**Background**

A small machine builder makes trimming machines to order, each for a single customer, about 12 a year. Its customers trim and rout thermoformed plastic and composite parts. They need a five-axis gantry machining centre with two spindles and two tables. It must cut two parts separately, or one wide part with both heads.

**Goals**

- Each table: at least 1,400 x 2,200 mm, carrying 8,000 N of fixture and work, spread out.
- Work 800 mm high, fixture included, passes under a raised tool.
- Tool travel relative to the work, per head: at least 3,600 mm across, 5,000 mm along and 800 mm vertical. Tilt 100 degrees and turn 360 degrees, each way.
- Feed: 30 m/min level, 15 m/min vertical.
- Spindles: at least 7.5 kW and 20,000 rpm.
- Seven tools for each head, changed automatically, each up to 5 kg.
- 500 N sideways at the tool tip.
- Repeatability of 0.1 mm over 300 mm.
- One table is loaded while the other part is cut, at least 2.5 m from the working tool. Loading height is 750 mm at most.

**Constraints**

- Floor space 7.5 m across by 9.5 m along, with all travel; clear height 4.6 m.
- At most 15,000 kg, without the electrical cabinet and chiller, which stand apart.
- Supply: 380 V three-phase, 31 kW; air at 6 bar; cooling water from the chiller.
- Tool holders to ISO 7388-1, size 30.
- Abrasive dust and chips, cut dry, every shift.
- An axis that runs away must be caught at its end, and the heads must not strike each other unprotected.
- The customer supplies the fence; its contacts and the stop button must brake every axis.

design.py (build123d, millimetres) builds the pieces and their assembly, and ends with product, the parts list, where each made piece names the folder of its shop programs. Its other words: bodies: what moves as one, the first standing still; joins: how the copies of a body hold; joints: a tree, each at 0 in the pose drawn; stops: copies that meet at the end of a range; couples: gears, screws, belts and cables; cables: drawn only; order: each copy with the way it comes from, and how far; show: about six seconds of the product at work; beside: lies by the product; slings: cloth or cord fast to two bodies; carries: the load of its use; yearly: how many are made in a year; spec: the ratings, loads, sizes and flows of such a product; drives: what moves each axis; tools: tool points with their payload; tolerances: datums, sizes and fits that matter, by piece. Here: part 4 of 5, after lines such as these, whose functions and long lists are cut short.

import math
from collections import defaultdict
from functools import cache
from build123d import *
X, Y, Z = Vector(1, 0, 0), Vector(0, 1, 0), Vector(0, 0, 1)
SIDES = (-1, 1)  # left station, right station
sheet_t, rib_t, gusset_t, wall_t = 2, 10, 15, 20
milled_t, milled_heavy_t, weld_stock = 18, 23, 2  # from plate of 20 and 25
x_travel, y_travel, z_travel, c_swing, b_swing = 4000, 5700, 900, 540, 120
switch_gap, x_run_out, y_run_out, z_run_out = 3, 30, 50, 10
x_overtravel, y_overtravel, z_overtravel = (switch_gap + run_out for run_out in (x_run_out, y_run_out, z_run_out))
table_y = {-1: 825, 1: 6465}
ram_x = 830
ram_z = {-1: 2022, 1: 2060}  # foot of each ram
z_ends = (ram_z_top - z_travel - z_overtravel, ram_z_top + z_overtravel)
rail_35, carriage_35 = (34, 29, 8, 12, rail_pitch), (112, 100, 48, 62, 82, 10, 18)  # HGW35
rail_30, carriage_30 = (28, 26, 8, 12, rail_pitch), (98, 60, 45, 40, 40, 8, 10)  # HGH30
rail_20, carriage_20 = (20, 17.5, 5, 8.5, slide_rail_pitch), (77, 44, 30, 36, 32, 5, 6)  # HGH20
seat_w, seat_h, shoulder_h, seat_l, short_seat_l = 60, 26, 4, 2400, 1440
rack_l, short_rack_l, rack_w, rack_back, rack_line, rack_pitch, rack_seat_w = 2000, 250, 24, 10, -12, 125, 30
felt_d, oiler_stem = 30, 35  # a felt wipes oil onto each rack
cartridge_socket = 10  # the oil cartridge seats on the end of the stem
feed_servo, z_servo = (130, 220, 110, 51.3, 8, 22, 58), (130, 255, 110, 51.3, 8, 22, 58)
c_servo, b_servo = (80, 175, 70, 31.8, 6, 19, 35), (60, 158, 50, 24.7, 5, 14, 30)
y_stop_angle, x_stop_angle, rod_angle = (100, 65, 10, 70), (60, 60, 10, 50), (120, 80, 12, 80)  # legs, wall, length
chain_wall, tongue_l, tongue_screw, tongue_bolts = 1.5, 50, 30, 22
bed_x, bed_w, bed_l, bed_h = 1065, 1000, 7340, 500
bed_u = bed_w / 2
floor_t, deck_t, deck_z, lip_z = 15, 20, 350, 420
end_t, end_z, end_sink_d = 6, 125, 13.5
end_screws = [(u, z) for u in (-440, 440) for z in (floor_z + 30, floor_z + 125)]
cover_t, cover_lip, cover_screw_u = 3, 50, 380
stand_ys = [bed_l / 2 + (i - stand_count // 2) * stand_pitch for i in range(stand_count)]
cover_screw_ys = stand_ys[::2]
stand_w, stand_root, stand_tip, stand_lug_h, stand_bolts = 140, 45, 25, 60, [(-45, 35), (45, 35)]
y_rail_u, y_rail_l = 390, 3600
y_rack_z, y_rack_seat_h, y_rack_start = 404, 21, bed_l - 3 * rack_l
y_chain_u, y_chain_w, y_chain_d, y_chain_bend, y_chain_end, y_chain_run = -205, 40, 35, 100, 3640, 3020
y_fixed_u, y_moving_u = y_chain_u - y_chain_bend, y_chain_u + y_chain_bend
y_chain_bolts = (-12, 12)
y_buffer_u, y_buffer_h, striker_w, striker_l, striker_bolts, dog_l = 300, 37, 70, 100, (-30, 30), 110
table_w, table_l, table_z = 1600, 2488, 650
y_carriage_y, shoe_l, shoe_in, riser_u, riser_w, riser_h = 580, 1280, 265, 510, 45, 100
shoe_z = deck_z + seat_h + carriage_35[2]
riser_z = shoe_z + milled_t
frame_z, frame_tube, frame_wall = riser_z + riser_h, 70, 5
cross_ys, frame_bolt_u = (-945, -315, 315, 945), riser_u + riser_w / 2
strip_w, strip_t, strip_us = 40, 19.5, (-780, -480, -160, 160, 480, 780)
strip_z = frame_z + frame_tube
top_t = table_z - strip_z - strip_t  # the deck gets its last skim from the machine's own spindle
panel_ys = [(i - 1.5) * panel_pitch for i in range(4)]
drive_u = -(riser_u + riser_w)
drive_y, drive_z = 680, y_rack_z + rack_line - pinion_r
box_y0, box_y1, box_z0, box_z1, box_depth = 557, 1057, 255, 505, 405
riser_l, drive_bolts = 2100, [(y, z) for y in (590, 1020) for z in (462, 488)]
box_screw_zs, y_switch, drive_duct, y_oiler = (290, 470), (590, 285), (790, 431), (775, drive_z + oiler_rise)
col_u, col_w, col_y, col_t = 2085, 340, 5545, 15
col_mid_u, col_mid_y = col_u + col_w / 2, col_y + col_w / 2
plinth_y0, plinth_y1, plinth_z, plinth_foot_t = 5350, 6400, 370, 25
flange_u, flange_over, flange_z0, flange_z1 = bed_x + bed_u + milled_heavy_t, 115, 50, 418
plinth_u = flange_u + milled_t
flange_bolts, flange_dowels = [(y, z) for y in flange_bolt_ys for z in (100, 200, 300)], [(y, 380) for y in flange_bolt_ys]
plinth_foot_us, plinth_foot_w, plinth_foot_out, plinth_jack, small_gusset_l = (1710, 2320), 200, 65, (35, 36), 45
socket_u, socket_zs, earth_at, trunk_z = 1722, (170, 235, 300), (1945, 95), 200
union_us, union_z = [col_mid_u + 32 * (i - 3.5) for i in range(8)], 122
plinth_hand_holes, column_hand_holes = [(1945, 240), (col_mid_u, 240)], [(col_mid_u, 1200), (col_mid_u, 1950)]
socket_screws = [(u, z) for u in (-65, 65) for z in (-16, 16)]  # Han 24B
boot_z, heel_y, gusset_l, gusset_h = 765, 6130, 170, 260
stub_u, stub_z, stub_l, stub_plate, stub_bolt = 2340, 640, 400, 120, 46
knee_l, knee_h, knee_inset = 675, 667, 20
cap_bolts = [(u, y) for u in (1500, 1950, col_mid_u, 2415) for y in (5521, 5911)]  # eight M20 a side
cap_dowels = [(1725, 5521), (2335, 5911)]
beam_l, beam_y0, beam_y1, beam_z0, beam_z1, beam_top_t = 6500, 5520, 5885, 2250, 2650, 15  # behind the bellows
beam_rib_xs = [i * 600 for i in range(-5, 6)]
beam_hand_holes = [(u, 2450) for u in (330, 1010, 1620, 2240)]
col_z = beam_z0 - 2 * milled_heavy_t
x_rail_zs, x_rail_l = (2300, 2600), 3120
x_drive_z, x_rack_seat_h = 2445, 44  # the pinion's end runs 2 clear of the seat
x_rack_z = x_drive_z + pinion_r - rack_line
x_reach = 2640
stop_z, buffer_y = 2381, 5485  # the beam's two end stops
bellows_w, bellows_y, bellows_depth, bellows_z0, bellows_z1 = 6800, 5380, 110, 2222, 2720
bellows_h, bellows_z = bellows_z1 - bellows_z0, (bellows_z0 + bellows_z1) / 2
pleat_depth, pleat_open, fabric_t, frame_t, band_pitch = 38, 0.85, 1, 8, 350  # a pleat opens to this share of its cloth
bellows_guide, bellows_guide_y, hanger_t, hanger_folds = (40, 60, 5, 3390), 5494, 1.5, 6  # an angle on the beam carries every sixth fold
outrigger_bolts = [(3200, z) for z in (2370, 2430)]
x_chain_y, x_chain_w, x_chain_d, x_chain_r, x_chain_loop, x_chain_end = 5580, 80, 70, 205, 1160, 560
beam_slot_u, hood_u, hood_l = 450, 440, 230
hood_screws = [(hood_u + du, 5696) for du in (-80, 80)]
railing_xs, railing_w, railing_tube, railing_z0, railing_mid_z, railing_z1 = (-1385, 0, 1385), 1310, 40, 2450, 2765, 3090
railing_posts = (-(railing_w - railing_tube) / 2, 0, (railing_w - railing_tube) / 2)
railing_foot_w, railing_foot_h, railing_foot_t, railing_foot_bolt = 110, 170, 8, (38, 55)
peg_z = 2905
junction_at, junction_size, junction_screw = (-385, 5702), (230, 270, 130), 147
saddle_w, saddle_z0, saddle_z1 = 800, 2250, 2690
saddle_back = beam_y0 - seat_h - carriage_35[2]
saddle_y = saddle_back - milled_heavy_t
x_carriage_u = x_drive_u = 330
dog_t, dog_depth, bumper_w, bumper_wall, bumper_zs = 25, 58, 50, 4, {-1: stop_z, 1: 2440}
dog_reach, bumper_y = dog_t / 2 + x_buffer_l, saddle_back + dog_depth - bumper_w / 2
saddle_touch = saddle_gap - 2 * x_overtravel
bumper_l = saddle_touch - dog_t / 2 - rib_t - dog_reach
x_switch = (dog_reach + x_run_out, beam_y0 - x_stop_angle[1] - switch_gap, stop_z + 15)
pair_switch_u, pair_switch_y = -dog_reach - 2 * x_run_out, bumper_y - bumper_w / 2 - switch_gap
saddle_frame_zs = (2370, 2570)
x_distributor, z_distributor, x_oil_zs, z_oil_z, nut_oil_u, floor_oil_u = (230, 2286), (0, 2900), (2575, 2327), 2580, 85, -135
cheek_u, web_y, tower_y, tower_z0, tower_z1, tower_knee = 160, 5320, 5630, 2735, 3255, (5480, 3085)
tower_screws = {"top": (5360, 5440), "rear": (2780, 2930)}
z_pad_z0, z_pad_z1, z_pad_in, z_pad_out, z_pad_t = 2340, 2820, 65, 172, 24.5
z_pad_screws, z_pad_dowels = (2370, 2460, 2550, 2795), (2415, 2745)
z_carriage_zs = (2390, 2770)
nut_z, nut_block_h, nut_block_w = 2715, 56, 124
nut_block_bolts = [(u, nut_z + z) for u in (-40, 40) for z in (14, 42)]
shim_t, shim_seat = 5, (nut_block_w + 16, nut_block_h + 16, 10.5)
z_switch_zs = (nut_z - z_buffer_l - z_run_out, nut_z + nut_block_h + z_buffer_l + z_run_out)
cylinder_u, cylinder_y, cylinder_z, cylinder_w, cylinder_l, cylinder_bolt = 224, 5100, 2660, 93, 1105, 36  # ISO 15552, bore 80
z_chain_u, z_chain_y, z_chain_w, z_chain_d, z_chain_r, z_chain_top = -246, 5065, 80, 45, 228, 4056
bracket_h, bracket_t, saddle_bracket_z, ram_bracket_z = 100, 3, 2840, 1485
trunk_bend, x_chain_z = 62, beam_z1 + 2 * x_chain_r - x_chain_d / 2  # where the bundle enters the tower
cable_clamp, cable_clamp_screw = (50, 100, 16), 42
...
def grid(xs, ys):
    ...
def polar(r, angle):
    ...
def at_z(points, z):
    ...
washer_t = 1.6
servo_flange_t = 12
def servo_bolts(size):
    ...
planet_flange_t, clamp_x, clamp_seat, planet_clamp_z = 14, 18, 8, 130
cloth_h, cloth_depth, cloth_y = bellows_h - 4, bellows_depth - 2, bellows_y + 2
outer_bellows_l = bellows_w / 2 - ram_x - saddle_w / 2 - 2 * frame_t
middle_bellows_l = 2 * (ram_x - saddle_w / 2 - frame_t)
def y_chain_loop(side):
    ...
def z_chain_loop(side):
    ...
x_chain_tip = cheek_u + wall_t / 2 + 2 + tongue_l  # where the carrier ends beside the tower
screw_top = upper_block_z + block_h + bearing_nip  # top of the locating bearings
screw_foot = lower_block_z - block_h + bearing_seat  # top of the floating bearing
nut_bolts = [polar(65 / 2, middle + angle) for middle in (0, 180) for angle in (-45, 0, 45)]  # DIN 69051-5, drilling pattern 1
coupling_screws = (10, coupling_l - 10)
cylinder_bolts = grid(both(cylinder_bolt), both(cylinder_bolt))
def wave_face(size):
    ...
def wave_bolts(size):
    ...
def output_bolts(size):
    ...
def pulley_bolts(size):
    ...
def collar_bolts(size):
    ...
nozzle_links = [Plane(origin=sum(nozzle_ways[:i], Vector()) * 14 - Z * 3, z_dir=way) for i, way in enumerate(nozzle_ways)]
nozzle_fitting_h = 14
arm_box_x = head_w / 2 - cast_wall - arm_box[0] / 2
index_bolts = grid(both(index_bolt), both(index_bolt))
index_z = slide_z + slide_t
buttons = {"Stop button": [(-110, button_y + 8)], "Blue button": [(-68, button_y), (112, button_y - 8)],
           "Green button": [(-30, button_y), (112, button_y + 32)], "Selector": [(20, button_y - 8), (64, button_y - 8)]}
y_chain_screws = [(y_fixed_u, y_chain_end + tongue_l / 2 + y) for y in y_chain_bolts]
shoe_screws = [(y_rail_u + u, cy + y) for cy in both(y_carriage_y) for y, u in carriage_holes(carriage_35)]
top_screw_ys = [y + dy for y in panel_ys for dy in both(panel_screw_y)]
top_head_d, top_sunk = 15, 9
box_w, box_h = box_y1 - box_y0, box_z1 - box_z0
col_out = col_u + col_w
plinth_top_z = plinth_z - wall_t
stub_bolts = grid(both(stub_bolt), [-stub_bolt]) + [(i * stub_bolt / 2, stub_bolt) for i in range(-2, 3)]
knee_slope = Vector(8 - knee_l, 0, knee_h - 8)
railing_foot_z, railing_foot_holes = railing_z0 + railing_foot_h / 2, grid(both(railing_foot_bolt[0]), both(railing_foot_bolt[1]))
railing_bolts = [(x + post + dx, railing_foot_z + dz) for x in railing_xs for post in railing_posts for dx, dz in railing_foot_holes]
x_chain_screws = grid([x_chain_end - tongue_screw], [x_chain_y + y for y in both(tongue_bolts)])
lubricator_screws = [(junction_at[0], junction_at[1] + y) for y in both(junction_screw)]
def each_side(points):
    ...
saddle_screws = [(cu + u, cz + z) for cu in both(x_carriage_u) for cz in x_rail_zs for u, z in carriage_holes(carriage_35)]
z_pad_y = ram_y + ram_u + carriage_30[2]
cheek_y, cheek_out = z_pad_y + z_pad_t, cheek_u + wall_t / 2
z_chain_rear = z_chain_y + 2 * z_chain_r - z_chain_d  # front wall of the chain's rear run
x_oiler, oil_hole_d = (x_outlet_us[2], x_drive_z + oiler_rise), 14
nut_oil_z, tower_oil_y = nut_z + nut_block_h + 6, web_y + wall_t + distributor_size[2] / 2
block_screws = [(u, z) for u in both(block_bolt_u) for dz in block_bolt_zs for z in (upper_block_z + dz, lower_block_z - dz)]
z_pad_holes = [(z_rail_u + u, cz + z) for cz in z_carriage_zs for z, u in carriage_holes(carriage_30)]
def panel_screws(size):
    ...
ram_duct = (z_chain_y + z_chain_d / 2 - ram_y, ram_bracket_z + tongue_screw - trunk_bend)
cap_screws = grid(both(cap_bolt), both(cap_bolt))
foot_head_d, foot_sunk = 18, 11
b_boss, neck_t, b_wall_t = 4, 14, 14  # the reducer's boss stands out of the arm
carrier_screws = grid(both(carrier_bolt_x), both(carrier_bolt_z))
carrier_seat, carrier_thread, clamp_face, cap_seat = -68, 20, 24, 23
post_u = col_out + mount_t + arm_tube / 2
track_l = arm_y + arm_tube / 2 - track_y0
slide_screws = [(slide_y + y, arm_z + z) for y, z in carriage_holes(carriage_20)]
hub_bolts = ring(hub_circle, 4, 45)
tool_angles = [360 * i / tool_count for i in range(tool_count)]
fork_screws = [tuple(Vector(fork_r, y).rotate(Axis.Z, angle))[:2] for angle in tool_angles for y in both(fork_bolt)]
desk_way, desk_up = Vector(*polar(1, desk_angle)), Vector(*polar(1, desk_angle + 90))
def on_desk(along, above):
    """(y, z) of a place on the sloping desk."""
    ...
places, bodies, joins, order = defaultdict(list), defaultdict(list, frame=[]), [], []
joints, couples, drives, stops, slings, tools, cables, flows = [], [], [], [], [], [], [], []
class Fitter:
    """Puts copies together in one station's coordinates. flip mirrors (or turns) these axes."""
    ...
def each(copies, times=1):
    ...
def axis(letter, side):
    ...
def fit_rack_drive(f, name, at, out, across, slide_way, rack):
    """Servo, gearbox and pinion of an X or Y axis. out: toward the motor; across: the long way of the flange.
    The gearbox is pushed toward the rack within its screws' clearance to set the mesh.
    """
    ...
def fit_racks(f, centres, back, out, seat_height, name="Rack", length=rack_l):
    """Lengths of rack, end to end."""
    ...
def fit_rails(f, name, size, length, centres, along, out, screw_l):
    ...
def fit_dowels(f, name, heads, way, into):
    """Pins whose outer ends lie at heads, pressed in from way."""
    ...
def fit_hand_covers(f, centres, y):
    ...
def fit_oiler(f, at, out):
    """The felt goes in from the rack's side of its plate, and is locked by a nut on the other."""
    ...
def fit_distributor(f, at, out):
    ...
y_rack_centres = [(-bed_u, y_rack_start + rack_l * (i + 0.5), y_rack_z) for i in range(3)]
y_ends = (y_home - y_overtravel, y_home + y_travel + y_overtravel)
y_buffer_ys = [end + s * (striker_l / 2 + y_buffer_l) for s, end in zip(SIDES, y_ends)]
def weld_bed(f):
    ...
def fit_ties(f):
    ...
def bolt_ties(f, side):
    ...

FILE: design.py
def fit_table(side):
    name = axis("Y", side)
    bed = Fitter((side * bed_x, 0, 0), (side, 1))
    f = Fitter((side * bed_x, table_y[side], 0), (side, 1), name)
    rail_z = deck_z + seat_h
    fit_rails(bed, "Y rail", rail_35, y_rail_l, [(u, (bed_l + end * y_rail_l) / 2, rail_z) for end in SIDES for u in both(y_rail_u)], Y, Z, 35)
    racks = fit_racks(bed, y_rack_centres, Z, -X, y_rack_seat_h)
    f.put("Carriage", [f.axial((u, y, rail_z), Z, Y) for u in both(y_rail_u) for y in both(y_carriage_y)], Y * side, 1650)
    buffers = [bed.put("Y buffer", bed.axial((y_buffer_u, y, deck_z + y_buffer_h), Y * -s), Y * -s, 20)[0] for s, y in zip(SIDES, y_buffer_ys)]
    for s in SIDES:
        g = f.bench()
        shoe = g.put("Table shoe", g.axial((0, 0, shoe_z + milled_t / 2), Z, X * s))
        g.put("Table riser", g.flat((s * (riser_u + riser_w / 2), 0, riser_z), Y, Z), Z, weld=shoe)
        if s < 0:
            g.put("Chain tab", g.flat((0, 0, shoe_z - gusset_t / 2)), -Z)
        else:
            striker = g.put("Shoe striker", g.axial((y_buffer_u, 0, shoe_z), Z, Y), -Z)
        g.screws(12, 30 if s < 0 else 35, at_z(grid([s * y_buffer_u], striker_bolts), riser_z), Z)
        f.fit(f"{name} shoe {'outer' if s > 0 else 'inner'}", g, Z)
        f.screws(10, 30, [(s * u, y, riser_z) for u, y in shoe_screws], Z)
    spot = bed.axial((y_chain_u, y_chain_loop(side), deck_z + y_chain_w / 2), Z, Y)
    carrier = bed.put("Left Y chain" if side < 0 else "Right Y chain", spot, how={"in_place": "threaded"})
    bed.screws(5, 12, at_z(y_chain_screws, deck_z + chain_wall), Z, "Button screw")
    f.screws(5, 16, at_z(grid([y_moving_u], y_chain_bolts), shoe_z + bracket_t), Z, "Button screw")
    slings.append([*carrier, "frame", name])
    bed.put("Cover stand", [bed.flat((0, y, deck_z), X, Z) for y in stand_ys], Z, 200)
    bed.screws(12, 35, [(u, y - gusset_t / 2, deck_z + z) for y in stand_ys for u, z in stand_bolts], -Y)
    for y, way in ((-end_t / 2, -Y), (bed_l + end_t / 2, Y)):
        bed.put("Bed end plate", bed.axial((0, y, 0), way, Z.cross(way) * side), way)
        bed.screws(6, 16, [Vector(u, y, z) + way * (end_t / 2) for u, z in end_screws], way, "Countersunk screw")
    g = bed.bench()
    cover = g.put("Bed cover", g.flat((0, 0, bed_h - cover_t / 2)))
    g.put("Cover lip", [g.flat((u, 0, bed_h), Y, -Z) for u in both(bed_u - cover_t / 2)], -Z, weld=cover)
    bed.fit(f"{name} cover", g, Z)
    clips = [(-cover_screw_u, y) for y in (stand_ys[0], stand_ys[-1])]
    bed.put("Cover clip", [bed.flat(p) for p in at_z(clips, bed_h + ram_t / 2)], Z)
    bed.screws(5, 16, at_z(clips, bed_h + ram_t), Z, "Button screw")
    bed.screws(5, 12, at_z([p for p in grid(both(cover_screw_u), cover_screw_ys) if p not in clips], bed_h), Z, "Button screw")

    g, z = f.bench(), frame_z + frame_tube / 2
    half_w, half_l = (table_w - frame_tube) / 2, (table_l - frame_tube) / 2
    first = g.put("Table side tube", g.flat((-half_w, -half_l, z), Y, X))
    cross = g.put("Table cross tube", [g.axial((frame_tube / 2 - half_w, y, z)) for y in cross_ys], X, weld=first)
    sides = first + g.put("Table side tube", g.flat((half_w, -half_l, z), Y, -X), X, weld=cross)
    ends = [g.put("Table end tube", g.flat((-half_w, s * half_l, z), X, Y * -s), Y * s, weld=sides)[0] for s in SIDES]
    g.put("Table strip", [g.flat((u, 0, strip_z + strip_t / 2), Y, X) for u in strip_us], Z,
          weld=[[sides[u > 0]] if abs(u) > half_w else ends + cross for u in strip_us])
    f.fit(f"{name} table frame", g, Z)
    f.screws(12, 25, at_z(grid(both(frame_bolt_u), cross_ys), frame_z + frame_wall), Z, clear=frame_tube)
    f.put("Table top", [f.axial((0, y, table_z - top_t)) for y in panel_ys], Z)
    f.screws(8, 25, at_z(grid(strip_us, top_screw_ys), table_z - top_sunk), Z)

    face = drive_u - wall_t
    g = f.bench()
    g.put("Y drive plate", g.flat((drive_u - wall_t / 2, 0, 0), Y, Z))
    fit_oiler(g, (face, *y_oiler), -X)
    g.put("Oil cartridge", g.axial((face - oiler_stem + cartridge_socket, *y_oiler), -X), -X, 20)
    f.fit(f"{name} drive plate", g, -X, 150)
    f.screws(10, 40, [(face, y, z) for y, z in drive_bolts], -X)
    fit_rack_drive(f, name, (face, drive_y, drive_z), -X, Z, Y, racks[0 if side < 0 else 2])
    f.put("Limit switch", f.axial((-bed_u - rib_t - 3, *y_switch), -X), -X, 90)
    f.put("Switch nut", f.axial((face, *y_switch), -X), -X, 20)
    g, middle = f.bench(), (box_y0 + box_y1) / 2
    wrap = g.put("Drive box", g.flat((drive_u, middle, box_z0 + box_h / 2), Y, -X))
    g.put("Drive box lid", g.flat((drive_u, middle, box_z0 + sheet_t / 2), Y, -X), -Z, weld=wrap)
    g.put("Drive box lid", g.flat((drive_u, middle, box_z1 - sheet_t / 2), Y, -X), Z, weld=wrap)
    g.put("Drive box lip", g.flat((drive_u, box_y1 + sheet_t / 2, box_z1), -X, Z), Z, weld=wrap)
    f.fit(f"{name} drive box", g, -X, box_depth + 10)
    for y, way in ((box_y0 - sheet_t, -Y), (box_y1 + sheet_t, Y)):
        f.screws(5, 12, [(drive_u - wall_t / 2, y, z) for z in box_screw_zs], way, "Button screw")

    span = [y - table_y[side] for y in y_ends]
    joints.insert(0, {"name": name, "type": "slide", "on": "frame", "moves": name, "at": list(f.point((0, 0, shoe_z))), "axis": [0, 1, 0], "range": span})
    stops.extend({"joint": name, "at": at, "between": [*striker, stop]} for at, stop in zip(span, buffers))


# ---------------------------------------------------------------- columns and beam
def fit_column(side, bed_pad):
    f = Fitter(flip=(side, 1))
    g = f.bench()
    top = g.put("Plinth top", g.flat((0, 0, plinth_z - wall_t / 2)))
    front = g.put("Plinth front", g.flat((0, plinth_y0 + col_t / 2, 0), X, Z), -Z, weld=top)
    back = g.put("Plinth back", g.flat((0, plinth_y1 - col_t / 2, 0), X, Z), -Z, weld=top)
    g.put("Plinth rib", g.flat((col_u + col_t / 2, 0, 0), Y, Z), -Z, 400, weld=top + front + back)
    outside = g.flat((col_out - col_t / 2, 0, 0), Y, Z)
    middle = g.put("Plinth wall", outside, X, weld=top)
    g.put("Plinth fore wall", outside, X, weld=top + front + middle)
    g.put("Plinth aft wall", outside, X, weld=top + back + middle)
    flange = g.put("Plinth flange", g.flat((flange_u + milled_t / 2, 0, 0), Y, Z), -X, weld=top + front + back)
    for y, way, wall in ((plinth_y0, -Y, front), (plinth_y1, Y, back)):
        feet = g.put("Plinth foot", [g.flat((u, y, plinth_foot_t / 2), X, way) for u in plinth_foot_us], -Z, weld=wall)
        g.put("Small gusset", [g.flat((u + du, y, plinth_foot_t), way, Z) for u in plinth_foot_us for du in both(plinth_foot_w / 2 - 20)], way,
              weld=[wall + foot for foot in each(feet, 2)])
        g.put("Small gusset", g.flat((plinth_u, y, plinth_top_z), way, X), way, weld=wall + flange)
        g.put("Small gusset", g.flat(Vector(plinth_u, y, plinth_z) - way * wall_t, Z, X), Z, weld=top + flange)

    face = g.put("Column face", g.flat((0, col_y + col_t / 2, 0), X, Z), Z, weld=top)
    inner = g.put("Column inner side", g.flat((col_u + col_t / 2, 0, 0), Y, Z), -X, weld=top + face)
    g.put("Column rib", [g.flat((col_mid_u, col_mid_y, z)) for z in (1000, col_z - knee_h)], Y, 350, weld=face + inner)
    outer = g.put("Column outer side", g.flat((col_out - col_t / 2, 0, 0), Y, Z), X, weld=top + face)
    rear = g.put("Column back", g.flat((0, col_y + col_w - col_t / 2, 0), X, Z), Y, weld=top + inner + outer)
    cap = g.put("Column cap", g.flat((0, 0, col_z + milled_heavy_t / 2)), Z, weld=face + inner + outer + rear)
    cheeks = g.put("Knee cheek", [g.flat((col_u, col_mid_y + dy, col_z), -X, -Z) for dy in both(col_w / 2 - knee_inset - rib_t / 2)], -X, 750, weld=inner + cap)
    up = Y.cross(knee_slope.normalized())
    g.put("Knee sole", g.flat(Vector(col_u - 8, col_mid_y, col_z - knee_h) + up * (rib_t / 2), knee_slope.normalized(), Y), -up, weld=cheeks)
    g.put("Small gusset", [g.flat((col_mid_u + du, col_y, col_z), -Y, -Z) for du in both(105)], -Y, weld=face + cap)
    boot = g.put("Boot plate", g.flat((0, col_y - wall_t / 2, 0), X, Z), -Y, weld=top + face)
    g.put("Boot gusset", [g.flat((col_mid_u + du, col_y, boot_z), -Y, Z) for du in both(105)], -Y, weld=face + boot)
    g.put("Column gusset", [g.flat((u, col_y - wall_t, plinth_z), -Y, Z) for u in (col_u + 45, col_out - gusset_t / 2 - 1)], -Y, 200, weld=top + boot)
    heels = g.put("Column heel", [g.flat((col_mid_u + du, 0, 0), Y, Z) for du in both((col_w - col_t) / 2)], Y, 400, weld=top + rear)
    g.put("Heel back", g.flat((0, heel_y - col_t / 2, 0), X, Z), Y, weld=top + heels)
    g.put("Heel top", g.flat((0, 0, boot_z - col_t / 2)), Y, 300, weld=heels + rear)
    g.put("Column gusset", [g.flat((col_u, y, plinth_z), -X, Z) for y in (col_y + 30, col_y + col_w - 30, heel_y - 25)], -X, 200,
          weld=[top + inner, top + inner, top + heels[:1]])
    f.fit(f"column {axis('', side)}", g, X)
    f.screws(16, 40, [(plinth_u, y, z) for y, z in flange_bolts], X)
    fit_dowels(f, "Frame dowel", [(plinth_u, y, z) for y, z in flange_dowels], X, bed_pad)
    f.put("Socket", [f.axial((socket_u, plinth_y1, z), Y, X) for z in socket_zs], Y, 40)
    f.screws(4, 16, [(socket_u + du, plinth_y1 + 5, z + dz) for z in socket_zs for du, dz in socket_screws], Y)
    f.put("Hose coupling", [f.axial((u, plinth_y1, union_z), Y) for u in union_us], Y, 35)
    f.put("Earth stud", f.axial((earth_at[0], plinth_y1, earth_at[1]), Y), Y, 35)
    fit_hand_covers(f, plinth_hand_holes, plinth_y1)
    fit_hand_covers(f, column_hand_holes, col_y + col_w)
    g, y = f.bench(), col_y - wall_t - rib_t
    root = g.put("Stub plate", g.flat((stub_u, y + rib_t / 2, stub_z), X, Z))
    stub = g.put("Stub tube", g.flat((stub_u, y, stub_z), -Y, X), -Y, weld=root)
    g.put("Tube cap", g.flat((stub_u, y - stub_l - 1.5, stub_z), X, Z), -Y, weld=stub)
    f.fit(f"stub {axis('', side)}", g, -Y)
    f.screws(8, 25, [(stub_u + u, y, stub_z + z) for u, z in stub_bolts], -Y)


x_rack_centres = [(i * rack_l, beam_y0, x_rack_z) for i in (-1, 0, 1)]
short_rack_centres = [(x, beam_y0, x_rack_z) for x in both(1.5 * rack_l + short_rack_l / 2)]
x_end = x_reach + x_overtravel  # a saddle on the beam's buffer


def fit_beam():
    f = Fitter()
    g = f.bench()
    bottom = g.put("Beam bottom", g.flat((0, 0, beam_z0 + beam_top_t / 2)))
    ribs = g.put("Beam rib", [g.flat((x, 0, 0), Y, Z) for x in beam_rib_xs], Z, weld=bottom)
    ribs = ribs + g.put("Beam end", [g.flat((x, 0, 0), Y, Z) for x in both((beam_l - rib_t) / 2)], Z, weld=bottom)
    front = g.put("Beam front", g.flat((0, beam_y0 + wall_t / 2, 0), X, Z), -Y, weld=bottom + ribs)
    back = g.put("Beam back", g.flat((0, beam_y1 - wall_t / 2, 0), X, Z), Y, weld=bottom + ribs)
    g.put("Beam top", g.flat((0, 0, beam_z1 - beam_top_t / 2)), Z, weld=front + back)
    pads = g.put("Beam pad", [g.flat((0, 0, beam_z0 - milled_heavy_t / 2), X * s, Y) for s in SIDES], -Z, weld=front + back + bottom)
    g.put("Rail seat", [g.lying((x, beam_y0, z), -Z, -Y) for x in both((seat_l + short_seat_l) / 2) for z in x_rail_zs], -Y, weld=front)
    g.put("Short rail seat", [g.lying((0, beam_y0, z), -Z, -Y) for z in x_rail_zs], -Y, weld=front)
    for centre in x_rack_centres:
        g.put("X rack seat", g.lying(centre, Z, -Y), -Y, weld=front)
    g.put("Short rack seat", [g.lying(centre, Z, -Y) for centre in short_rack_centres], -Y, weld=front)
    g.put("Bellows guide", [g.flat((x, bellows_guide_y, beam_z1), Y, Z) for x in both(bellows_guide[3] / 2 + 0.5)], Z, weld=front)
    for s in SIDES:
        x, wall = s * (x_end + dog_reach), x_stop_angle[2]
        lug = g.put("X buffer lug", g.flat((x, beam_y0, stop_z), X * s, -Y), -Y, weld=front)
        g.put("Stop gusset", [g.flat((x + s * wall, beam_y0 - wall, stop_z + z), X * s, -Y) for z in both(x_switch[2] - stop_z)], -Y, weld=lug)
    f.fit("beam", g, Z)
    for row in (cap_bolts[::2], cap_bolts[1::2]):
        f.screws(20, 45, at_z(each_side(row), col_z), -Z)
    fit_dowels(f, "Frame dowel", at_z(each_side(cap_dowels), col_z), -Z, each(pads, len(cap_dowels)))
    fit_hand_covers(f, each_side(beam_hand_holes), beam_y1)
    fit_rails(f, "X rail", rail_35, x_rail_l, [(x, beam_y0 - seat_h, z) for x in both(x_rail_l / 2) for z in x_rail_zs], X, -Y, 35)
    racks = fit_racks(f, x_rack_centres, Z, -Y, x_rack_seat_h)
    fit_racks(f, short_rack_centres, Z, -Y, x_rack_seat_h, "Short rack", short_rack_l)
    buffers = {s: f.put("X buffer", f.axial((s * (x_end + dog_reach), buffer_y, stop_z), X * -s), X * -s, 20) for s in SIDES}
    f.put("Lubricator", f.axial((*junction_at, beam_z0), -Z), -Z)
    f.screws(6, 16, at_z(lubricator_screws, beam_z0 - 4), -Z, clear=junction_size[2])
    return racks, buffers


def fit_railings():
    f, face = Fitter(), beam_y1 + railing_foot_t
    y = face + railing_tube / 2
    for i, x in enumerate(railing_xs):
        g = f.bench()
        middle = g.put("Railing mid post", g.flat((x, y, railing_z0), Z, X))
        top = g.put("Railing top", g.flat((x + railing_posts[0], y, railing_z1 - railing_tube / 2), X, -Z), Z, weld=middle)
        ends = []
        for s in SIDES:
            bar = g.put("Railing bar", g.flat((x + s * railing_tube / 2, y, railing_mid_z), X * s, Z), X * s, weld=middle)
            ends += g.put("Railing end post", g.flat((x + s * railing_posts[2], y, railing_z0), Z, X * -s), X * s, weld=top + bar)
        g.put("Railing foot", [g.flat((x + post, face - railing_foot_t / 2, railing_foot_z), X, Z) for post in railing_posts], -Y, weld=each([ends[0], *middle, ends[1]]))
        f.fit(f"railing {i + 1}", g, Y)
    f.screws(8, 20, [(x, face, z) for x, z in railing_bolts], Y)
    f.put("Railing peg", [f.axial((x, face, peg_z), -Y) for x in railing_xs[::2]], -Y, 50)


# ---------------------------------------------------------------- saddles and rams
def x_switches(side):
    """Tips of the switches that see the beam's stop and the other saddle's arm."""
    return [x_switch, (pair_switch_u, pair_switch_y, bumper_zs[-side])]


def fit_saddle(side, racks, end_buffer):
    name = axis("X", side)
    f = Fitter((side * ram_x, 0, 0), (side, 1), name)
    f.put("Carriage", [f.axial((u, beam_y0 - seat_h, z), -Y, X) for u in both(x_carriage_u) for z in x_rail_zs], X, beam_l / 2 - ram_x + x_carriage_u + 100)
    g = f.bench()
    base = g.put("Saddle plate", g.flat((0, saddle_y + milled_heavy_t / 2, 0), X, Z))
    inner = g.put("Inner cheek", g.flat((-cheek_u, 0, 0), Y, Z), -Y, weld=base)
    outer = g.put("Outer cheek", g.flat((cheek_u, 0, 0), Y, Z), -Y, weld=base)
    g.put("Saddle web", g.lying((0, web_y + wall_t / 2, 0), Z, -Y), -Y, weld=inner + outer)
    floor = g.put("Saddle floor", g.flat((0, 0, z_pad_z0 - ram_t / 2)), -Z, weld=inner + outer + base)
    shelf = g.put("Cylinder shelf", g.flat((0, 0, cylinder_z - milled_heavy_t / 2)), X, weld=outer)
    g.put("Shelf gusset", g.flat((cheek_out, cheek_y + 40, cylinder_z - milled_heavy_t), X, -Z), X, weld=outer + shelf)
    lug_z = beam_z1 + 2 * x_chain_r - chain_wall
    g.put("Chain lug", g.flat((0, x_chain_y, lug_z - ram_t / 2)), X, weld=outer)
    g.put("Saddle chain bracket", g.flat((0, z_chain_rear, saddle_bracket_z), -X, Y), -X, weld=inner)
    g.put("Floor bush", g.axial((floor_oil_u, tower_oil_y, z_pad_z0 - ram_t), -Z), -Z, 20, snap=floor)
    g.put("Limit switch", [g.axial(at, -Y) for at in x_switches(side)], Y, 90)
    g.put("Limit switch", [g.axial((0, ram_y + screw_y + block_reach + switch_gap, z), Y) for z in z_switch_zs], -Y, 90)
    g.put("Switch nut", [g.axial((u, saddle_y, z), -Y) for u, _, z in x_switches(side)], -Y, 50)
    g.put("Switch nut", [g.axial((0, web_y + wall_t, z), Y) for z in z_switch_zs], Y, 35)
    g.put("Nut shim", g.flat((0, web_y + weld_stock - shim_t / 2, 0), X, Z), -Y, 20)
    fit_oiler(g, (x_oiler[0], saddle_y, x_oiler[1]), -Y)
    fit_distributor(g, (x_distributor[0], saddle_y, x_distributor[1]), -Y)
    fit_distributor(g, (z_distributor[0], web_y + wall_t, z_distributor[1]), Y)
    b, root = g.bench(), Vector(-dog_t / 2, bumper_y, bumper_zs[side])
    dog = b.put("Saddle dog", b.flat((0, saddle_back, 0), Y, Z))
    arm = b.put("Bumper arm", b.flat(root, -X, Y), -X, weld=dog)
    b.put("Bumper cap", b.flat(root - X * (bumper_l + rib_t / 2), Y, Z), -X, weld=arm)
    bumper = b.put("X buffer", b.axial(root - X * (bumper_l + rib_t), -X), -X, 20)
    g.fit(f"{name} bumper", b, Y, 80)
    g.screws(10, 80, [(0, saddle_back + dog_depth, z) for z in bumper_zs.values()], Y)
    f.fit(f"{name} saddle", g, -Y)
    f.screws(10, 35, [(u, saddle_y, z) for u, z in saddle_screws], -Y)
    frames = {}
    for s in SIDES:
        frames[s] = f.put("Saddle frame", f.flat((s * (saddle_w + frame_t) / 2, 0, 0), Y, Z), -Y)
        f.screws(6, 16, [(s * (saddle_w / 2 + frame_t), saddle_y + milled_heavy_t / 2, z) for z in saddle_frame_zs], X * s, "Button screw")
    fit_rack_drive(f, name, (x_drive_u, saddle_y, x_drive_z), -Y, Z, X, racks[1 + side])
    outward, inward = side * (x_end - ram_x), side * (saddle_touch - x_end - ram_x)
    other = {axis("X", -side): -outward}  # each reaches its far end once the other has made way; anywhere else the bumpers meet sooner
    joints.insert(0, {"name": name, "type": "slide", "on": "frame", "moves": name, "at": [side * ram_x, saddle_y, x_drive_z], "axis": [1, 0, 0],
                      "range": sorted((outward, inward)), "after": other})
    stops.append({"joint": name, "at": outward, "between": [*dog, *end_buffer]})
    stops.append({"joint": name, "at": inward, "between": [*bumper, f"Saddle dog-{axis('', -side)}"]})
    return frames, floor, inner + outer


def weld_ram(g):
    back = g.put("Ram back", g.lying((0, ram_back + wall_t / 2, 0), Z, Y))
    inner = g.put("Ram inner side", g.flat((ram_t / 2 - ram_u, 0, 0), Y, Z), -Y, weld=back)
    g.put("Ram rib", [g.flat((0, 0, z)) for z in ram_rib_zs], X, 300, weld=back + inner)
    outer = g.put("Ram outer side", g.flat((ram_u - ram_t / 2, 0, 0), Y, Z), X, weld=back)
    g.put("Rod pad", g.flat((ram_u - ram_t - rib_t / 2, 0, 0), Y, Z), -Y, 300, weld=outer)
    bars = g.put("Ram foot bar", [g.flat((0, 0, milled_t / 2), X * s, Y) for s in SIDES], -Z, weld=[inner + back, outer + back])
    front = g.put("Ram front", g.flat((0, ram_t / 2 - ram_u, 0), X, Z), -Y, weld=inner + outer)
    g.put("Ram top", g.lying((0, 0, ram_l - ram_top_t / 2), Y, Z), Z, weld=back + inner + outer + front)
    g.put("Ram chain bracket", g.flat((0, z_chain_y - ram_y, ram_bracket_z), -X, Y), -X, weld=inner)
    right = X * g.flip[0]  # the valve bracket and the fittings are on the right of both rams
    g.put("Valve bracket", g.flat(right * ram_u + Z * valve_z, right, Y), right, weld=outer if right.X > 0 else inner)
    shelf = g.put("Bellows shelf", g.flat((0, 0, z_bellows_z - ram_t / 2)), Y, weld=back)
    # The regulator and the fittings serve a dust shoe, which is an option: no hose reaches them.
    regulator = right * (ram_u + 22) + Vector(0, -105, valve_z + 45)
    g.put("Regulator", g.axial(regulator - Y * (bracket_t / 2), -Y), -Y, 25)
    g.put("Switch nut", g.axial(regulator + Y * (bracket_t / 2), Y), Y, 20)
    g.put("Fitting", [g.axial(right * ram_u + Vector(0, fitting_y, z), right) for z in fitting_zs], right, 25)
    clamp_at = Vector(ram_t - ram_u + cable_clamp[2] / 2, *ram_duct)
    g.put("Cable clamp", g.flat(clamp_at, Y, Z), how={"path": [list(g.way(X * -clamp_at.X)), [0, -ram_w, 0]]})  # through the upper hatch
    g.screws(5, 20, [(-ram_u, ram_duct[0], ram_duct[1] + z) for z in both(cable_clamp_screw)], -X, "Button screw")
    return shelf, bars

def fit_ball_screw(f, name, saddle):
    """Screw, nut and both bearing blocks are built aside and bolted to the ram's back; the servo follows from above."""
    spinning, g = f"{name} screw", f.bench()
    nut_level = nut_z - f.origin.Z

    def on_screw(z, way=Z):
        return g.axial((0, screw_y, z), way, X * (g.flip[0] * way.Z))

    def close_block(z, way):
        g.put("Bearing cap", g.flat(Vector(0, screw_y, z) + way * (rib_t / 2)), way)
        g.screws(6, 20, [Vector(u, screw_y + y, z) + way * rib_t for u, y in cap_screws], way)

    screw = g.put("Ball screw", on_screw(0), body=spinning)
    nut = g.put("Ball nut", on_screw(nut_level + nut_block_h), Z, 1000, saddle)
    g.put("Nut block", on_screw(nut_level), -Z, 400, saddle)
    g.screws(8, 25, [(u, screw_y + y, nut_level + nut_block_h + 12) for u, y in nut_bolts], Z, body=saddle)
    buffers = [g.put("Buffer", g.axial((0, screw_y + z_buffer_y, z), way), way, 20, saddle)[0] for z, way in ((nut_level + nut_block_h, Z), (nut_level, -Z))]
    blocks = g.put("Bearing block", on_screw(upper_block_z), Z, 200)
    for z in (screw_top - 2 * bearing_w, screw_top - bearing_w):
        g.unit({"Thrust outer ring": name, "Thrust inner ring": spinning}, on_screw(z), Z, 150)
    close_block(screw_top, Z)
    g.put("Locknut", on_screw(screw_top), Z, 100, spinning)
    blocks = blocks + g.put("Bearing block", on_screw(lower_block_z, -Z), -Z, 60)
    _, inner = g.unit({"Foot outer ring": name, "Foot inner ring": spinning}, on_screw(screw_foot - bearing_w), -Z, 40)
    joins.append([inner, *screw, "press"])  # the outer ring floats by 0.4, so that the screw can grow as it warms
    g.put("Bearing spacer", on_screw(lower_block_z - block_h), -Z, 30)
    close_block(lower_block_z - block_h, -Z)
    f.fit(f"{name} ball screw", g, Y)
    f.screws(8, 45, [(u, ram_u + block_ear, z) for u, z in block_screws], Y)
    spot = f.axial((0, screw_y, coupling_z), Z, X * f.flip[0])
    coupling = f.put("Coupling", spot, Z, 120, spinning, clamp=screw)
    motor = f.unit({"Z motor": name, "Z rotor": spinning}, f.axial((0, screw_y, z_motor_z), Z, -Y), Z, 80)
    joins.append([*coupling, motor[1], "clamp"])
    f.screws(8, 25, [(u, screw_y + y, z_motor_z + servo_flange_t) for u, y in servo_bolts(z_servo)], Z)
    for z in coupling_screws:
        f.screw_in(spot, 6, 20, (clamp_x, clamp_seat, z), Y, body=spinning)
    f.joint(spinning, "hinge", name, (0, screw_y, 0), Z)
    couples.append({"follows": spinning, "drive": name, "ratio": 360 / screw_lead, "between": [*screw, *nut], "unit": True})
    drives.append({"joint": name, "by": motor, "rated": 5400, "peak": 16000, "speed": 333, "brake": True})
    return buffers, blocks


def fit_wave(f, letter, name, on, size, at, out, across):
    """A strain wave reducer with its sleeve and pulley; returns the pulley's copies and its centre."""
    spot, g = f.axial(at, out, across), f.bench()
    _, output, generator = g.unit({f"{letter} reducer": on, f"{letter} output": name, f"{letter} wave generator": f"{name} input"}, spot)
    g.put(f"{letter} sleeve", spot, out, 150, name)
    for point in at_z(collar_bolts(size), wave_face(size) + 3 + collar_t):
        g.screw_in(spot, 3, 8, point, Z, body=name)
    f.fit(f"{name} reducer", g, out, 150)
    side, screw = out.cross(across), size[10]
    f.screws(screw, {6: 25, 5: 20}[screw], [Vector(at) + out * (size[1] - screw - 1) + across * a + side * b for a, b in wave_bolts(size)], out, body=on)
    centre = Vector(at) - out * (size[8] + pulley_over - pulley_w / 2)
    pulley_copy = f.put(f"{letter} pulley", f.axial(centre, -out, across), -out, 60, f"{name} input")
    f.screws(3, 12, [Vector(at) - out * (size[8] + pulley_web) + across * a + side * b for a, b in pulley_bolts(size)], -out, body=f"{name} input")
    f.joint(f"{name} input", "hinge", on, at, joints[-1]["axis"])
    couples.append({"follows": f"{name} input", "drive": name, "ratio": -wave_ratio, "between": [generator, output], "unit": True})
    return pulley_copy, centre


def hang_belt(f, name, at, toward_motor, distance, out):
    """The belt's wide end passes over the motor pulley's flange; motor and belt then go in together."""
    return f.put(name, f.flat(at, toward_motor, X), how={"path": [list(f.way(toward_motor * distance)), list(f.way(out * 40))]})


def belt_drive(f, name, on, motor_at, wheels, band, motor, rated, peak):
    f.joint(f"{name} rotor", "hinge", on, motor_at, joints[-1]["axis"])
    couples.append({"follows": f"{name} rotor", "drive": f"{name} input", "between": wheels, "belt": band})
    drives.append({"joint": name, "by": motor, "rated": rated, "peak": peak, "speed": 150, "brake": True})


def fit_c_drive(f, ram, name, foot_bars):
    """Reducer, belt and servo stand on the foot plate, and go into the ram with it."""
    g = f.bench()
    g.put("Ram foot plate", Pos(g.origin))
    g.joint(name, "hinge", ram, (0, 0, neck_z), Z, both(c_swing))
    big, centre = fit_wave(g, "C", name, ram, c_wave, (0, 0, c_wave[1] - foot_plate_t), -Z, X)
    g.put("C motor post", [g.axial(p) for p in at_z(c_posts, 0)], Z)
    m, top = g.bench(), c_bridge_z + c_bridge_t
    m.put("C motor plate", m.flat((0, c_motor_y, top - c_bridge_t / 2)))
    motor = m.unit({"C motor": ram, "C rotor": f"{name} rotor"}, m.axial((0, c_motor_y, top), Z, X), Z, 50)
    m.screws(6, 20, [(u, c_motor_y + y, top + servo_flange_t) for u, y in servo_bolts(c_servo)], Z)
    spot = m.axial(centre + Vector(0, c_motor_y, 1), -Z, X)
    small = m.put("C motor pulley", spot, -Z, 40, f"{name} rotor")
    m.screw_in(spot, 5, 16, (c_servo[5] / 2 + 16, 0, 0), X, "Set screw", f"{name} rotor")
    band = hang_belt(m, "C belt", centre + Z, -Y, -c_motor_y, -Z)
    g.fit(f"{name} motor", m, Z, 60)
    g.screws(6, 110, at_z(c_posts, top), Z)
    f.fit(f"{name} drive", g, -Z, 320)
    f.screws(10, 40, at_z(foot_bolts, foot_sunk - foot_plate_t), -Z)
    fit_dowels(f, "Ram dowel", at_z(foot_dowels, foot_sunk - foot_plate_t), -Z, each(foot_bars))
    belt_drive(f, name, ram, (0, c_motor_y, top), small + big, band[0], motor, 225, 345)


def fit_ram(side, saddle_floor, cheeks):
    name, saddle = axis("Z", side), axis("X", side)
    f = Fitter((side * ram_x, ram_y, ram_z[side]), (side, 1), name)
    on_saddle = Fitter((side * ram_x, 0, 0), (side, 1), saddle)
    span = [z - ram_z[side] for z in z_ends]
    f.joint(name, "slide", saddle, (0, ram_u, z_rail_z), Z, span)
    g = f.bench()
    shelf, foot_bars = weld_ram(g)
    fit_rails(g, "Z rail", rail_30, z_rail_l, [(u, ram_u, z_rail_z) for u in both(z_rail_u)], Z, Y, 30)
    for z in z_carriage_zs:
        rise = z_rail_z + z_rail_l / 2 + 55 - (z - ram_z[side])
        g.put("Z carriage", [g.axial((u, ram_u, z - ram_z[side]), Y, Z) for u in both(z_rail_u)], body=saddle, how={"path": [[0, 0, rise], [0, 200, 0]]})
    buffers, blocks = fit_ball_screw(g, name, saddle)
    stops.extend({"joint": name, "at": at, "between": [block_copy, stop]} for at, stop, block_copy in zip(span, buffers, blocks))
    g.put("Carriage pad", [g.flat((0, z_pad_y - ram_y + z_pad_t / 2, -ram_z[side]), X * s, Z) for s in SIDES], Y, body=saddle)
    seats = [Vector(u, cheek_y - ram_y, z - ram_z[side]) for u, z in each_side(z_pad_holes)]
    g.put("Washer", [g.axial(p, Y) for p in seats], Y, 20, saddle)
    g.screws(8, 35, [p + Y * washer_t for p in seats], Y, body=saddle)
    fit_c_drive(g, name, axis("C", side), foot_bars)
    f.fit(f"{name} ram", g, -Y, 450)
    on_saddle.screws(10, 40, [(u, z_pad_y, z) for u in both(cheek_u) for z in z_pad_screws], -Y)
    fit_dowels(on_saddle, "Ram dowel", [(u, z_pad_y, z) for u in both(cheek_u) for z in z_pad_dowels], -Y, each(cheeks, len(z_pad_dowels)))
    on_saddle.screws(10, 40, [(u, web_y + wall_t, z) for u, z in nut_block_bolts], Y)

    f.put("Rod bracket", f.flat((ram_u, cylinder_y - ram_y, rod_z), X, -Z), -Y, 300)
    f.screws(8, 30, [(ram_u + rod_angle[2], y, z) for y, z in rod_bolts], X)
    on_saddle.step([on_saddle.copy("Balance cylinder", on_saddle.axial((cylinder_u, cylinder_y, cylinder_z))),
                    f.copy("Balance rod", f.axial((cylinder_u, cylinder_y - ram_y, rod_z + rod_float)))], Z, 400)
    on_saddle.screws(10, 40, [(cylinder_u + u, cylinder_y + y, cylinder_z - milled_heavy_t) for u, y in cylinder_bolts], -Z)
    under = Vector(cylinder_u, cylinder_y - ram_y, rod_z - rod_angle[2])
    f.put("Spherical washer", f.axial(under, -Z), -Z, 35)
    for drop in (0, 10):  # nut and locknut, tightened against each other
        f.put("Rod nut", f.axial(under - Z * (ball_seat_h + drop), -Z), -Z, 35)

    g = f.bench()
    lean = g.put("Cap front", g.flat((0, 0, 0), Y, Z))
    rear = g.put("Cap back", g.flat((0, hood_rear + sheet_t / 2, 0), X, Z), Y, weld=lean)
    for s in SIDES:
        g.put("Cap side", g.flat((s * (ram_u + sheet_t / 2), 0, 0), Y, Z), X * s, weld=lean + rear)
    f.fit(f"{name} cap", g, Z, hood_h + 30)
    for s in SIDES:
        f.screws(5, 12, [(s * (ram_u + sheet_t), y, ram_l - ram_top_t / 2) for y in hood_screw_ys], X * s, "Button screw")
    for panel_name, size in (("Upper panel", upper_panel), ("Lower panel", lower_panel)):
        f.put(panel_name, f.flat((0, -ram_u - sheet_t / 2, 0), X, Z), -Y)
        f.screws(4, 8, [(u, -ram_u - sheet_t, z) for u, z in panel_screws(size)], -Y, "Button screw")
    f.put("Side panel", f.flat((-ram_u - sheet_t / 2, 0, 0), Y, Z), -X)
    f.screws(4, 8, [(-ram_u - sheet_t, y, z) for y, z in panel_screws(side_panel)], -X, "Button screw")

    hand = "Left" if side < 0 else "Right"
    cover = f.put(f"{hand} ram bellows", f.flat((0, ram_u + z_bellows_depth, z_bellows_z), Z, -Y), how={"in_place": "opened"}, body=saddle, glue=shelf + saddle_floor)
    carrier = on_saddle.put(f"{hand} Z chain", on_saddle.flat((z_chain_u, z_chain_y + z_chain_r, z_chain_loop(side)), -Z, -Y), Z, 200)
    f.screws(5, 8, [(z_chain_u + u, z_chain_y - ram_y + chain_wall, ram_bracket_z) for u in both(tongue_bolts)], Y, "Button screw")
    on_saddle.screws(5, 8, [(z_chain_u + u, z_chain_rear + chain_wall, saddle_bracket_z) for u in both(tongue_bolts)], Y, "Button screw")
    slings.extend([[*cover, saddle, name], [*carrier, saddle, name]])


def close_saddle(side):
    name = axis("X", side)
    f, beam = Fitter((side * ram_x, 0, 0), (side, 1), name), Fitter(flip=(side, 1))
    y, posts = web_y + wall_t, [(u, board_z + z) for u, z in board_holes]
    f.put("Board spacer", [f.axial((u, y, z), Y) for u, z in posts], Y, 400)
    f.put("Sensor board", f.axial((0, y + board_gap, board_z), Y, X * -side), Y, 400)
    f.screws(3, 20, [(u, y + board_gap + board_t, z) for u, z in posts], Y)
    carrier = f.put("X chain", f.flat((x_chain_loop, x_chain_y, beam_z1 + x_chain_r), -X, Z), how={"in_place": "threaded"})
    f.screws(5, 8, [(x_chain_tip - tongue_screw, x_chain_y + dy, beam_z1 + 2 * x_chain_r) for dy in both(tongue_bolts)], Z, "Button screw")
    beam.screws(5, 12, at_z(x_chain_screws, beam_z1 + chain_wall), Z, "Button screw")
    slings.append([*carrier, name, "frame"])
    Fitter().put("Cable hood", Pos(side * hood_u, 0, beam_z1), Z)
    beam.screws(5, 12, at_z(hood_screws, beam_z1 + sheet_t), Z, "Button screw")
    f.put("Tower cover", f.axial((0, 0, 0), Z, X * side), Y + Z)
    f.screws(5, 12, [(u, y, tower_z1 + sheet_t) for u in both(cheek_u) for y in tower_screws["top"]], Z, "Button screw")
    f.screws(5, 12, [(u, tower_y + sheet_t, z) for u in both(cheek_u) for z in tower_screws["rear"]], Y, "Button screw")


def fit_bellows(frames):
    def hang(f, cover, ribs, x, ends, other):
        for name in (cover, ribs):
            slings.append([*f.put(name, Pos(x, cloth_y, bellows_z), how={"in_place": "opened"}, glue=ends), f.body, other])

    for side in SIDES:
        beam = Fitter(flip=(side, 1))
        g = beam.bench()
        arm = g.put("Outrigger", g.flat((0, beam_y0 - rib_t / 2, 0), X, Z))
        end = g.put("Bellows end", g.flat(((bellows_w - frame_t) / 2, 0, 0), Y, Z), -Y, weld=arm)
        beam.fit(f"bellows end {axis('', side)}", g, -Y)
        beam.screws(10, 25, [(u, beam_y0 - rib_t, z) for u, z in outrigger_bolts], -Y)
        x = side * (bellows_w / 2 - frame_t - outer_bellows_l / 2) - outer_bellows_l / 2
        hang(Fitter(body=axis("X", side)), "Outer bellows", "Left bands" if side < 0 else "Right bands", x, frames[side][1] + end, "frame")
    hang(Fitter(body="X1"), "Middle bellows", "Middle bands", -middle_bellows_l / 2, frames[-1][-1] + frames[1][-1], "X2")


# ---------------------------------------------------------------- heads
def head_fitter(side, body=None):
    """The left head stands half a turn from the right one."""
    return Fitter((side * ram_x, ram_y, ram_z[side]), (side, side), body or axis("C", side))


def fit_head(side):
    arm, name, spindle = axis("C", side), axis("B", side), axis("S", side)
    f, b = head_fitter(side), head_fitter(side, name)
    f.put("Head housing", f.axial((0, 0, 0)), -Z, 50)
    f.screws(8, 30, at_z(output_bolts(c_wave), neck_z - neck_t), -Z, clear=130)
    f.put("Head plug", f.axial((0, 0, head_z0)), -Z, 20, snap=[f"Head housing-{len(places['Head housing'])}"])
    f.put("Fitting", f.axial((head_w / 2, *head_fitting), X), X, 25)
    for s, junction in zip(SIDES, ("Terminal box", "Hose manifold")):
        f.put(junction, f.axial((s * arm_box_x, arm_box_y, arm_box_z)), -Y, 120)
        f.screws(5, 16, [(s * head_w / 2, arm_box_y + y, arm_box_z) for y in both(arm_box_screw)], X * s, "Button screw")
    f.joint(name, "hinge", arm, (0, 0, b_z), Y, both(b_swing))
    big, centre = fit_wave(f, "B", name, arm, b_wave, (0, arm_y0, b_z), Y, Z)
    g = f.bench()
    g.put("B motor plate", g.flat((0, partition_y - b_plate_t / 2, b_motor_z), X, Z))
    motor = g.unit({"B motor": arm, "B rotor": f"{name} rotor"}, g.axial((0, partition_y, b_motor_z), Y, X), Y, 50)
    g.screws(5, 18, [(x, partition_y + servo_flange_t, b_motor_z + z) for x, z in servo_bolts(b_servo)], Y)
    spot = g.axial((0, centre.Y + 1, b_motor_z), -Y, X)
    small = g.put("B motor pulley", spot, -Y, 40, f"{name} rotor")
    g.screw_in(spot, 5, 16, (b_servo[5] / 2 + 16, 0, 0), X, "Set screw", f"{name} rotor")
    band = hang_belt(g, "B belt", centre, Z, b_motor_z - b_z, -Y)
    f.fit(f"{name} motor", g, -Y, 220)
    f.screws(5, 16, [(x, partition_y - b_plate_t, b_motor_z + z) for x, z in b_plate_bolts], -Y)
    belt_drive(f, name, arm, (0, partition_y, b_motor_z), small + big, band[0], motor, 178, 178)
    f.put("Head lid", f.axial((0, 0, 0)), -Y, 60)
    # The lid's screws are reached with B turned level.
    f.screws(5, 120, [(x, arm_y0 - b_boss - 3, z) for x, z in lid_bolts], Y)

    spot = b.axial((0, 0, b_z))
    carrier = b.put("Spindle carrier", spot, Y, 30)
    b.screws(8, 30, [(x, carrier_seat, b_z + z) for x, z in output_bolts(b_wave)], Y)
    motor = b.unit({"Spindle": name, "Spindle shaft": spindle}, spot, Y, 150)
    b.put("Spindle clamp", spot, Y, 90, clamp=motor[:1])
    joins.append([*carrier, motor[0], "clamp"])
    b.screws(8, 40, [(x, cap_seat, b_z + z) for x, z in carrier_screws], Y)
    inlet = Vector(*nozzle_at, b_z + carrier_h / 2)
    b.put("Nozzle fitting", b.axial(inlet), Z, 20)
    nozzle = b.axial((*nozzle_at, b_z - carrier_h / 2), Z, -Vector(nozzle_at).normalized())
    b.put("Nozzle", nozzle, -Z, 110)
    tip = Plane(nozzle).from_local_coords(nozzle_links[-1].offset(16).origin)
    flows.append({"of": "air", "bar": 6, "in": list(b.point(inlet + Z * (nozzle_fitting_h - 2))), "out": list(tip), "bore": 2.5})  # blows the chips off the cutter
    chuck = b.put("Cutter chuck", b.axial((0, 0, b_z + gauge_z)), -Z, 90, spindle, press=motor[1:])
    b.joint(spindle, "hinge", name, (0, 0, b_z), -Z)
    drives.append({"joint": spindle, "by": motor, "rated": 3.4, "peak": 6.8, "speed": 24000 * 6})
    tools.append({"on": chuck[0], "at": list(b.point((0, 0, b_z + gauge_z - tool_l))), "payload_kg": 5})


# ---------------------------------------------------------------- carousels and console
def fit_carousel(side):
    slide, disc = axis("Carousel slide ", side), axis("Carousel ", side)
    f = Fitter(flip=(side, 1))
    g = f.bench()
    mount = g.put("Arm plate", g.flat((col_out + mount_t / 2, 0, 0), Y, Z))
    post = g.put("Arm post", g.flat((post_u, arm_y, mount_z0 + 10), Z, X), X, weld=mount)
    arm = g.put("Arm tube", g.flat((post_u, arm_y, arm_z), X, -Z), X, weld=post)
    g.put("Arm brace", g.flat((post_u + arm_tube / 2, arm_y, arm_z - arm_tube / 2 - brace_run), (X + Z).normalized(), (Z - X).normalized()), X - Z, weld=post + arm)
    track = g.put("Track tube", g.flat((track_u, track_y0, arm_z), Y, X), X, weld=arm)
    g.put("Arm gusset", g.flat((track_u - arm_tube / 2, arm_y - arm_tube / 2, arm_z + 12), -X, -Y), Z, weld=arm + track)
    g.put("Tube cap", g.flat((track_u, track_y0 - 1.5, arm_z), X, Z), -Y, weld=track)
    g.put("Pusher lug", g.flat((track_u, pusher_y - rib_t / 2, 0), X, Z), Z, weld=track)
    g.put("Duct bush", g.axial((col_out + mount_t, arm_y, arm_z), -X), -X, 40, snap=post)
    g.put("Duct bush", g.axial((track_u - arm_tube / 2 + arm_wall, arm_y, arm_z), X), how={"path": [list(g.way(X * 12)), [0, 70, 0]]}, snap=track)
    g.put("Tube plug", g.axial((track_u, track_y0 + track_l, arm_z), Y), Y, 20, press=track)
    f.fit(f"carousel arm {axis('', side)}", g, X)
    f.screws(12, 25, [(col_out + mount_t, y, z) for y, z in mount_bolts], X)
    f.put("Cable bush", [f.axial((track_u, y, arm_z + arm_tube / 2)) for y in track_ducts], Z, 20, snap=track)
    rail_u = track_u - arm_tube / 2
    fit_rails(f, "Slide rail", rail_20, slide_rail_l, [(rail_u, slide_rail_y, arm_z)], Y, -X, 16)

    s = Fitter(flip=(side, 1), body=slide)
    s.put("Slide carriage", s.axial((rail_u, slide_y, arm_z), -X, Y), -Y, 320)
    g = s.bench()
    upright = g.put("Slide upright", g.flat((slide_u + gusset_t / 2, 0, 0), Y, Z))
    base = g.put("Slide base", g.flat((carousel_u, carousel_y, slide_z + slide_t / 2)), -X, weld=upright)
    g.put("Slide gusset", [g.flat((slide_u, carousel_y + y, index_z), -X, Z) for y in both((slide_w - frame_t) / 2)], Z, weld=upright + base)
    g.put("Slide lug", g.flat((0, pusher_lug_y - rib_t / 2, 0), X, Z), X, weld=upright)
    s.fit(f"{slide} bracket", g, -X)
    s.screws(5, 20, [(slide_u, y, z) for y, z in slide_screws], -X)
    g = s.bench()
    pusher = g.unit({"Pusher": "frame", "Pusher rod": slide}, g.axial((track_u, pusher_y, pusher_z), Y))
    g.put("Pusher nut", g.axial((track_u, pusher_lug_y, pusher_z), Y), -Y, 30)
    s.fit(f"{slide} pusher", g, Y, 120)
    s.put("Pusher nut", s.axial((track_u, pusher_lug_y - rib_t, pusher_z), -Y), -Y, 20)
    s.joint(slide, "slide", "frame", (rail_u, slide_y, arm_z), -Y, (0, carousel_stroke))
    drives.append({"joint": slide, "by": pusher, "rated": 245, "peak": 290, "speed": 300})

    c = Fitter((side * carousel_u, carousel_y, 0), (side, 1), slide)
    g = c.bench()
    top = g.put("Guard top", g.flat((0, 0, slide_z - sheet_t / 2)))
    for turn in (guard_window, guard_window + 180):
        g.put("Guard band", Location((*g.point((0, 0, slide_z - guard_h / 2)),), (0, 0, turn)), -Z, weld=top)
    c.fit(f"{disc} guard", g, -Z)
    c.screws(5, 12, at_z(guard_bolts, slide_z - sheet_t), -Z, "Button screw")
    motor = c.unit({"Index motor": slide, "Index shaft": disc}, Pos(c.point((0, 0, index_z))) * Rot(0, 0, -90 * side), Z, 150)
    c.screws(6, 20, at_z(index_bolts, index_z + 12), Z)
    d = Fitter(c.origin, body=disc)
    g = d.bench()
    g.put("Tool disc", g.flat((0, 0, disc_z + disc_t / 2)))
    g.put("Disc hub", g.axial((0, 0, disc_z + disc_t), Z, X * side), Z)
    g.screws(6, 20, at_z(hub_bolts, disc_z), -Z)
    ways = [Vector(*polar(1, angle)) for angle in tool_angles]
    forks = g.put("Tool fork", [g.axial(way * tool_r + Z * (disc_z - fork_t / 2), Z, way) for way in ways], -Z)
    g.screws(5, 12, at_z(fork_screws, disc_z - fork_t), -Z)
    for angle, way, fork in zip(tool_angles, ways, forks):
        if angle != empty_pocket:
            g.put("Saw chuck", g.axial(way * tool_r + Z * (disc_z - fork_t / 2 + groove_z)), way, 80, snap=[fork])
    d.fit(f"{disc} disc", g, -Z)
    d.put("End washer", d.flat((0, 0, disc_z - end_washer[1] / 2)), -Z, 20)
    d.screws(8, 20, [(0, 0, disc_z - end_washer[1])], -Z)
    d.joint(disc, "hinge", slide, (0, 0, disc_z), Z)
    drives.append({"joint": disc, "by": motor, "rated": 25, "peak": 75, "speed": 90})


def fit_console():
    f = Fitter((console_x, 0, 0))
    g, way, up = f.bench(), Vector(0, *tuple(desk_way)[:2]), Vector(0, *tuple(desk_up)[:2])

    def desk(x, along, above):
        return (x, *on_desk(along, above))

    base = g.put("Console base", g.flat((0, 0, base_t / 2)))
    wedge = g.put("Base wedge", g.axial((0, 0, 0)), Z, weld=base)
    for s in SIDES:
        g.put("Wedge side", g.flat((s * (base_w - console_t) / 2, 0, 0), Y, Z), X * s, weld=base + wedge)
    sides = g.put("Post side", [g.flat((x, 0, 0), Y, Z) for x in both((post_w - console_t) / 2)], Z, weld=base)
    front = g.put("Post front", g.flat((0, post_y + console_t / 2, 0), X, Z), Z, 950, weld=sides)
    g.put("Post back", g.flat((0, 0, 0), Y, Z), Z, 1300, weld=sides)
    floor = g.put("Desk floor", g.flat(desk(0, 0, -desk_depth), X, way), up, weld=sides + front)
    top = g.put("Desk top", g.flat(desk(0, 0, 0), X, way), up, weld=floor)
    for s in SIDES:
        g.put("Desk side", g.flat((s * (desk_w - console_t) / 2, 0, 0), Y, Z), X * s, weld=top + floor)
    for name, along in zip(("Keyboard", "Screen"), pane_at):
        g.put(name, g.flat(desk(0, along, console_t / 2), X, way), up, 50)
        g.screws(3, 12, [desk(x, along + y, console_t / 2 + pane_t - 5) for x, y in pane_screws], up)
    for name, row in buttons.items():
        g.put(name, [g.axial(desk(x, pane_at[0] + y, console_t / 2 + pane_t), up) for x, y in row], up, 30)
    for s in SIDES:  # cabinet cable on the left, handwheel on the right
        g.put("Console socket", g.axial((s * post_w / 2, *side_socket), X * s), X * s, 30)
        g.screws(3, 8, [(s * (post_w / 2 + 3), side_socket[0] + y, side_socket[1]) for y in both(side_socket_screw)], X * s)
    f.fit("console", g, -Y)


def fit_machine():
    ground, bed_pads = Fitter(), {}
    for side in SIDES:
        f = Fitter((side * bed_x, 0, 0), (side, 1))
        g = f.bench()
        bed_pads[side] = weld_bed(g)
        f.fit(f"bed {axis('', side)}", g, X)
        if side < 0:
            fit_ties(ground)
        bolt_ties(ground, side)
    for side in SIDES:
        fit_table(side)
    for side in SIDES:
        fit_column(side, bed_pads[side])
    racks, buffers = fit_beam()
    frames = {}
    for side in SIDES:
        frames[side], floor, cheeks = fit_saddle(side, racks, buffers[side])
        fit_ram(side, floor, cheeks)
        fit_head(side)
        close_saddle(side)
        fit_carousel(side)
    fit_bellows(frames)
    fit_railings()
    fit_console()


fit_machine()


# ---------------------------------------------------------------- cables and hoses
def way(f, *corners, r=trunk_bend):
    """Corners of a route in a fitter's coordinates, each with its body and its bend radius."""
    return [(f.body, f.point(corner), r) for corner in corners]


def turns(route):
    for (_, start, _), (body, corner, r), (_, end, _) in zip(route, route[1:], route[2:]):
        yield body, corner, r, (corner - start).normalized(), (end - corner).normalized()


def lane(route, offset):
    """A strand that keeps its place in the bundle round every bend."""
    strand = [(route[0][0], route[0][1] + offset, route[0][2])]
    for body, corner, r, before, after in turns(route):
        inward = (after - before * after.dot(before)).normalized()
        mitre = offset - before * (offset.dot(after) / (1 + before.dot(after)))
        strand.append((body, corner + mitre, r - offset.dot(inward)))
        offset = mitre - after * mitre.dot(after)
    return [*strand, (route[-1][0], route[-1][1] + offset, route[-1][2])]


def lay(d, finish, route):
    marks = [(route[0][0], route[0][1], (route[1][1] - route[0][1]).normalized())]
    for body, corner, r, before, after in turns(route):
        reach = r * math.tan(math.radians(before.get_angle(after)) / 2)
        marks += [(body, corner - before * reach, before), (body, corner + after * reach, after)]
    marks.append((route[-1][0], route[-1][1], marks[-1][2]))
    marks = [mark for mark, later in zip(marks, marks[1:]) if (later[1] - mark[1]).length > 3] + marks[-1:]
    cables.append({"d": d, "finish": finish, "through": [[body, list(at), list(heading)] for body, at, heading in marks]})


SERVO_LEAD, SIGNAL_LEAD, AIR_HOSE, WATER_HOSE, OIL_HOSE = "black rubber", "grey rubber", "blue plastic", "white plastic", "clear"
EARTH_LEAD = "#8fb82a plastic"


def plug_in(f, socket, pin, r):
    """From a pin of one of the plinth's sockets into the plinth."""
    return way(f, *[(socket_u + pin, y, socket_zs[socket]) for y in (plinth_y1 - 20, plinth_y1 - 100)], r=r)


def couple_in(f, coupling, r):
    """From one of the plinth's hose couplings into the plinth."""
    return way(f, *[(union_us[coupling], y, union_z) for y in (plinth_y1 - 20, plinth_y1 - 100)], r=r)


def line_finish(line):
    return WATER_HOSE if "water" in line else AIR_HOSE if line in ("release", "nozzle", "seal") else SIGNAL_LEAD if line == "sensors" else SERVO_LEAD


def wire_spindle(side):
    """The spindle's own leads and hoses: out through the B sleeve, up the lid, and in a loop over to the junctions.

    460 of each are free to take up B's twist of 120 degrees: 260 a metre, where they are rated for 360.
    """
    head, swing, port_z = head_fitter(side), head_fitter(side, axis("B", side)), arm_box_z + arm_box[2] / 2 - port_depth
    for line, (d, (x, z), port) in spindle_tails.items():
        start = way(swing, (x, spindle_boss_y, b_z + z))
        if line == "nozzle":
            over = b_z + carrier_h / 2 + nozzle_fitting_h + 22
            start = way(swing, (*nozzle_at, b_z + carrier_h / 2 + 4), (*nozzle_at, over), (x, nozzle_duct_y, over), (x, nozzle_duct_y, b_z + z), r=18.5)
        lay(d, line_finish(line), start + way(head, (x, loop_y + z, b_z + z), (x, loop_y + z, loop_z - z), r=28 - z) + way(head, (*port, loop_z - z), (*port, port_z), r=3.1 * d))
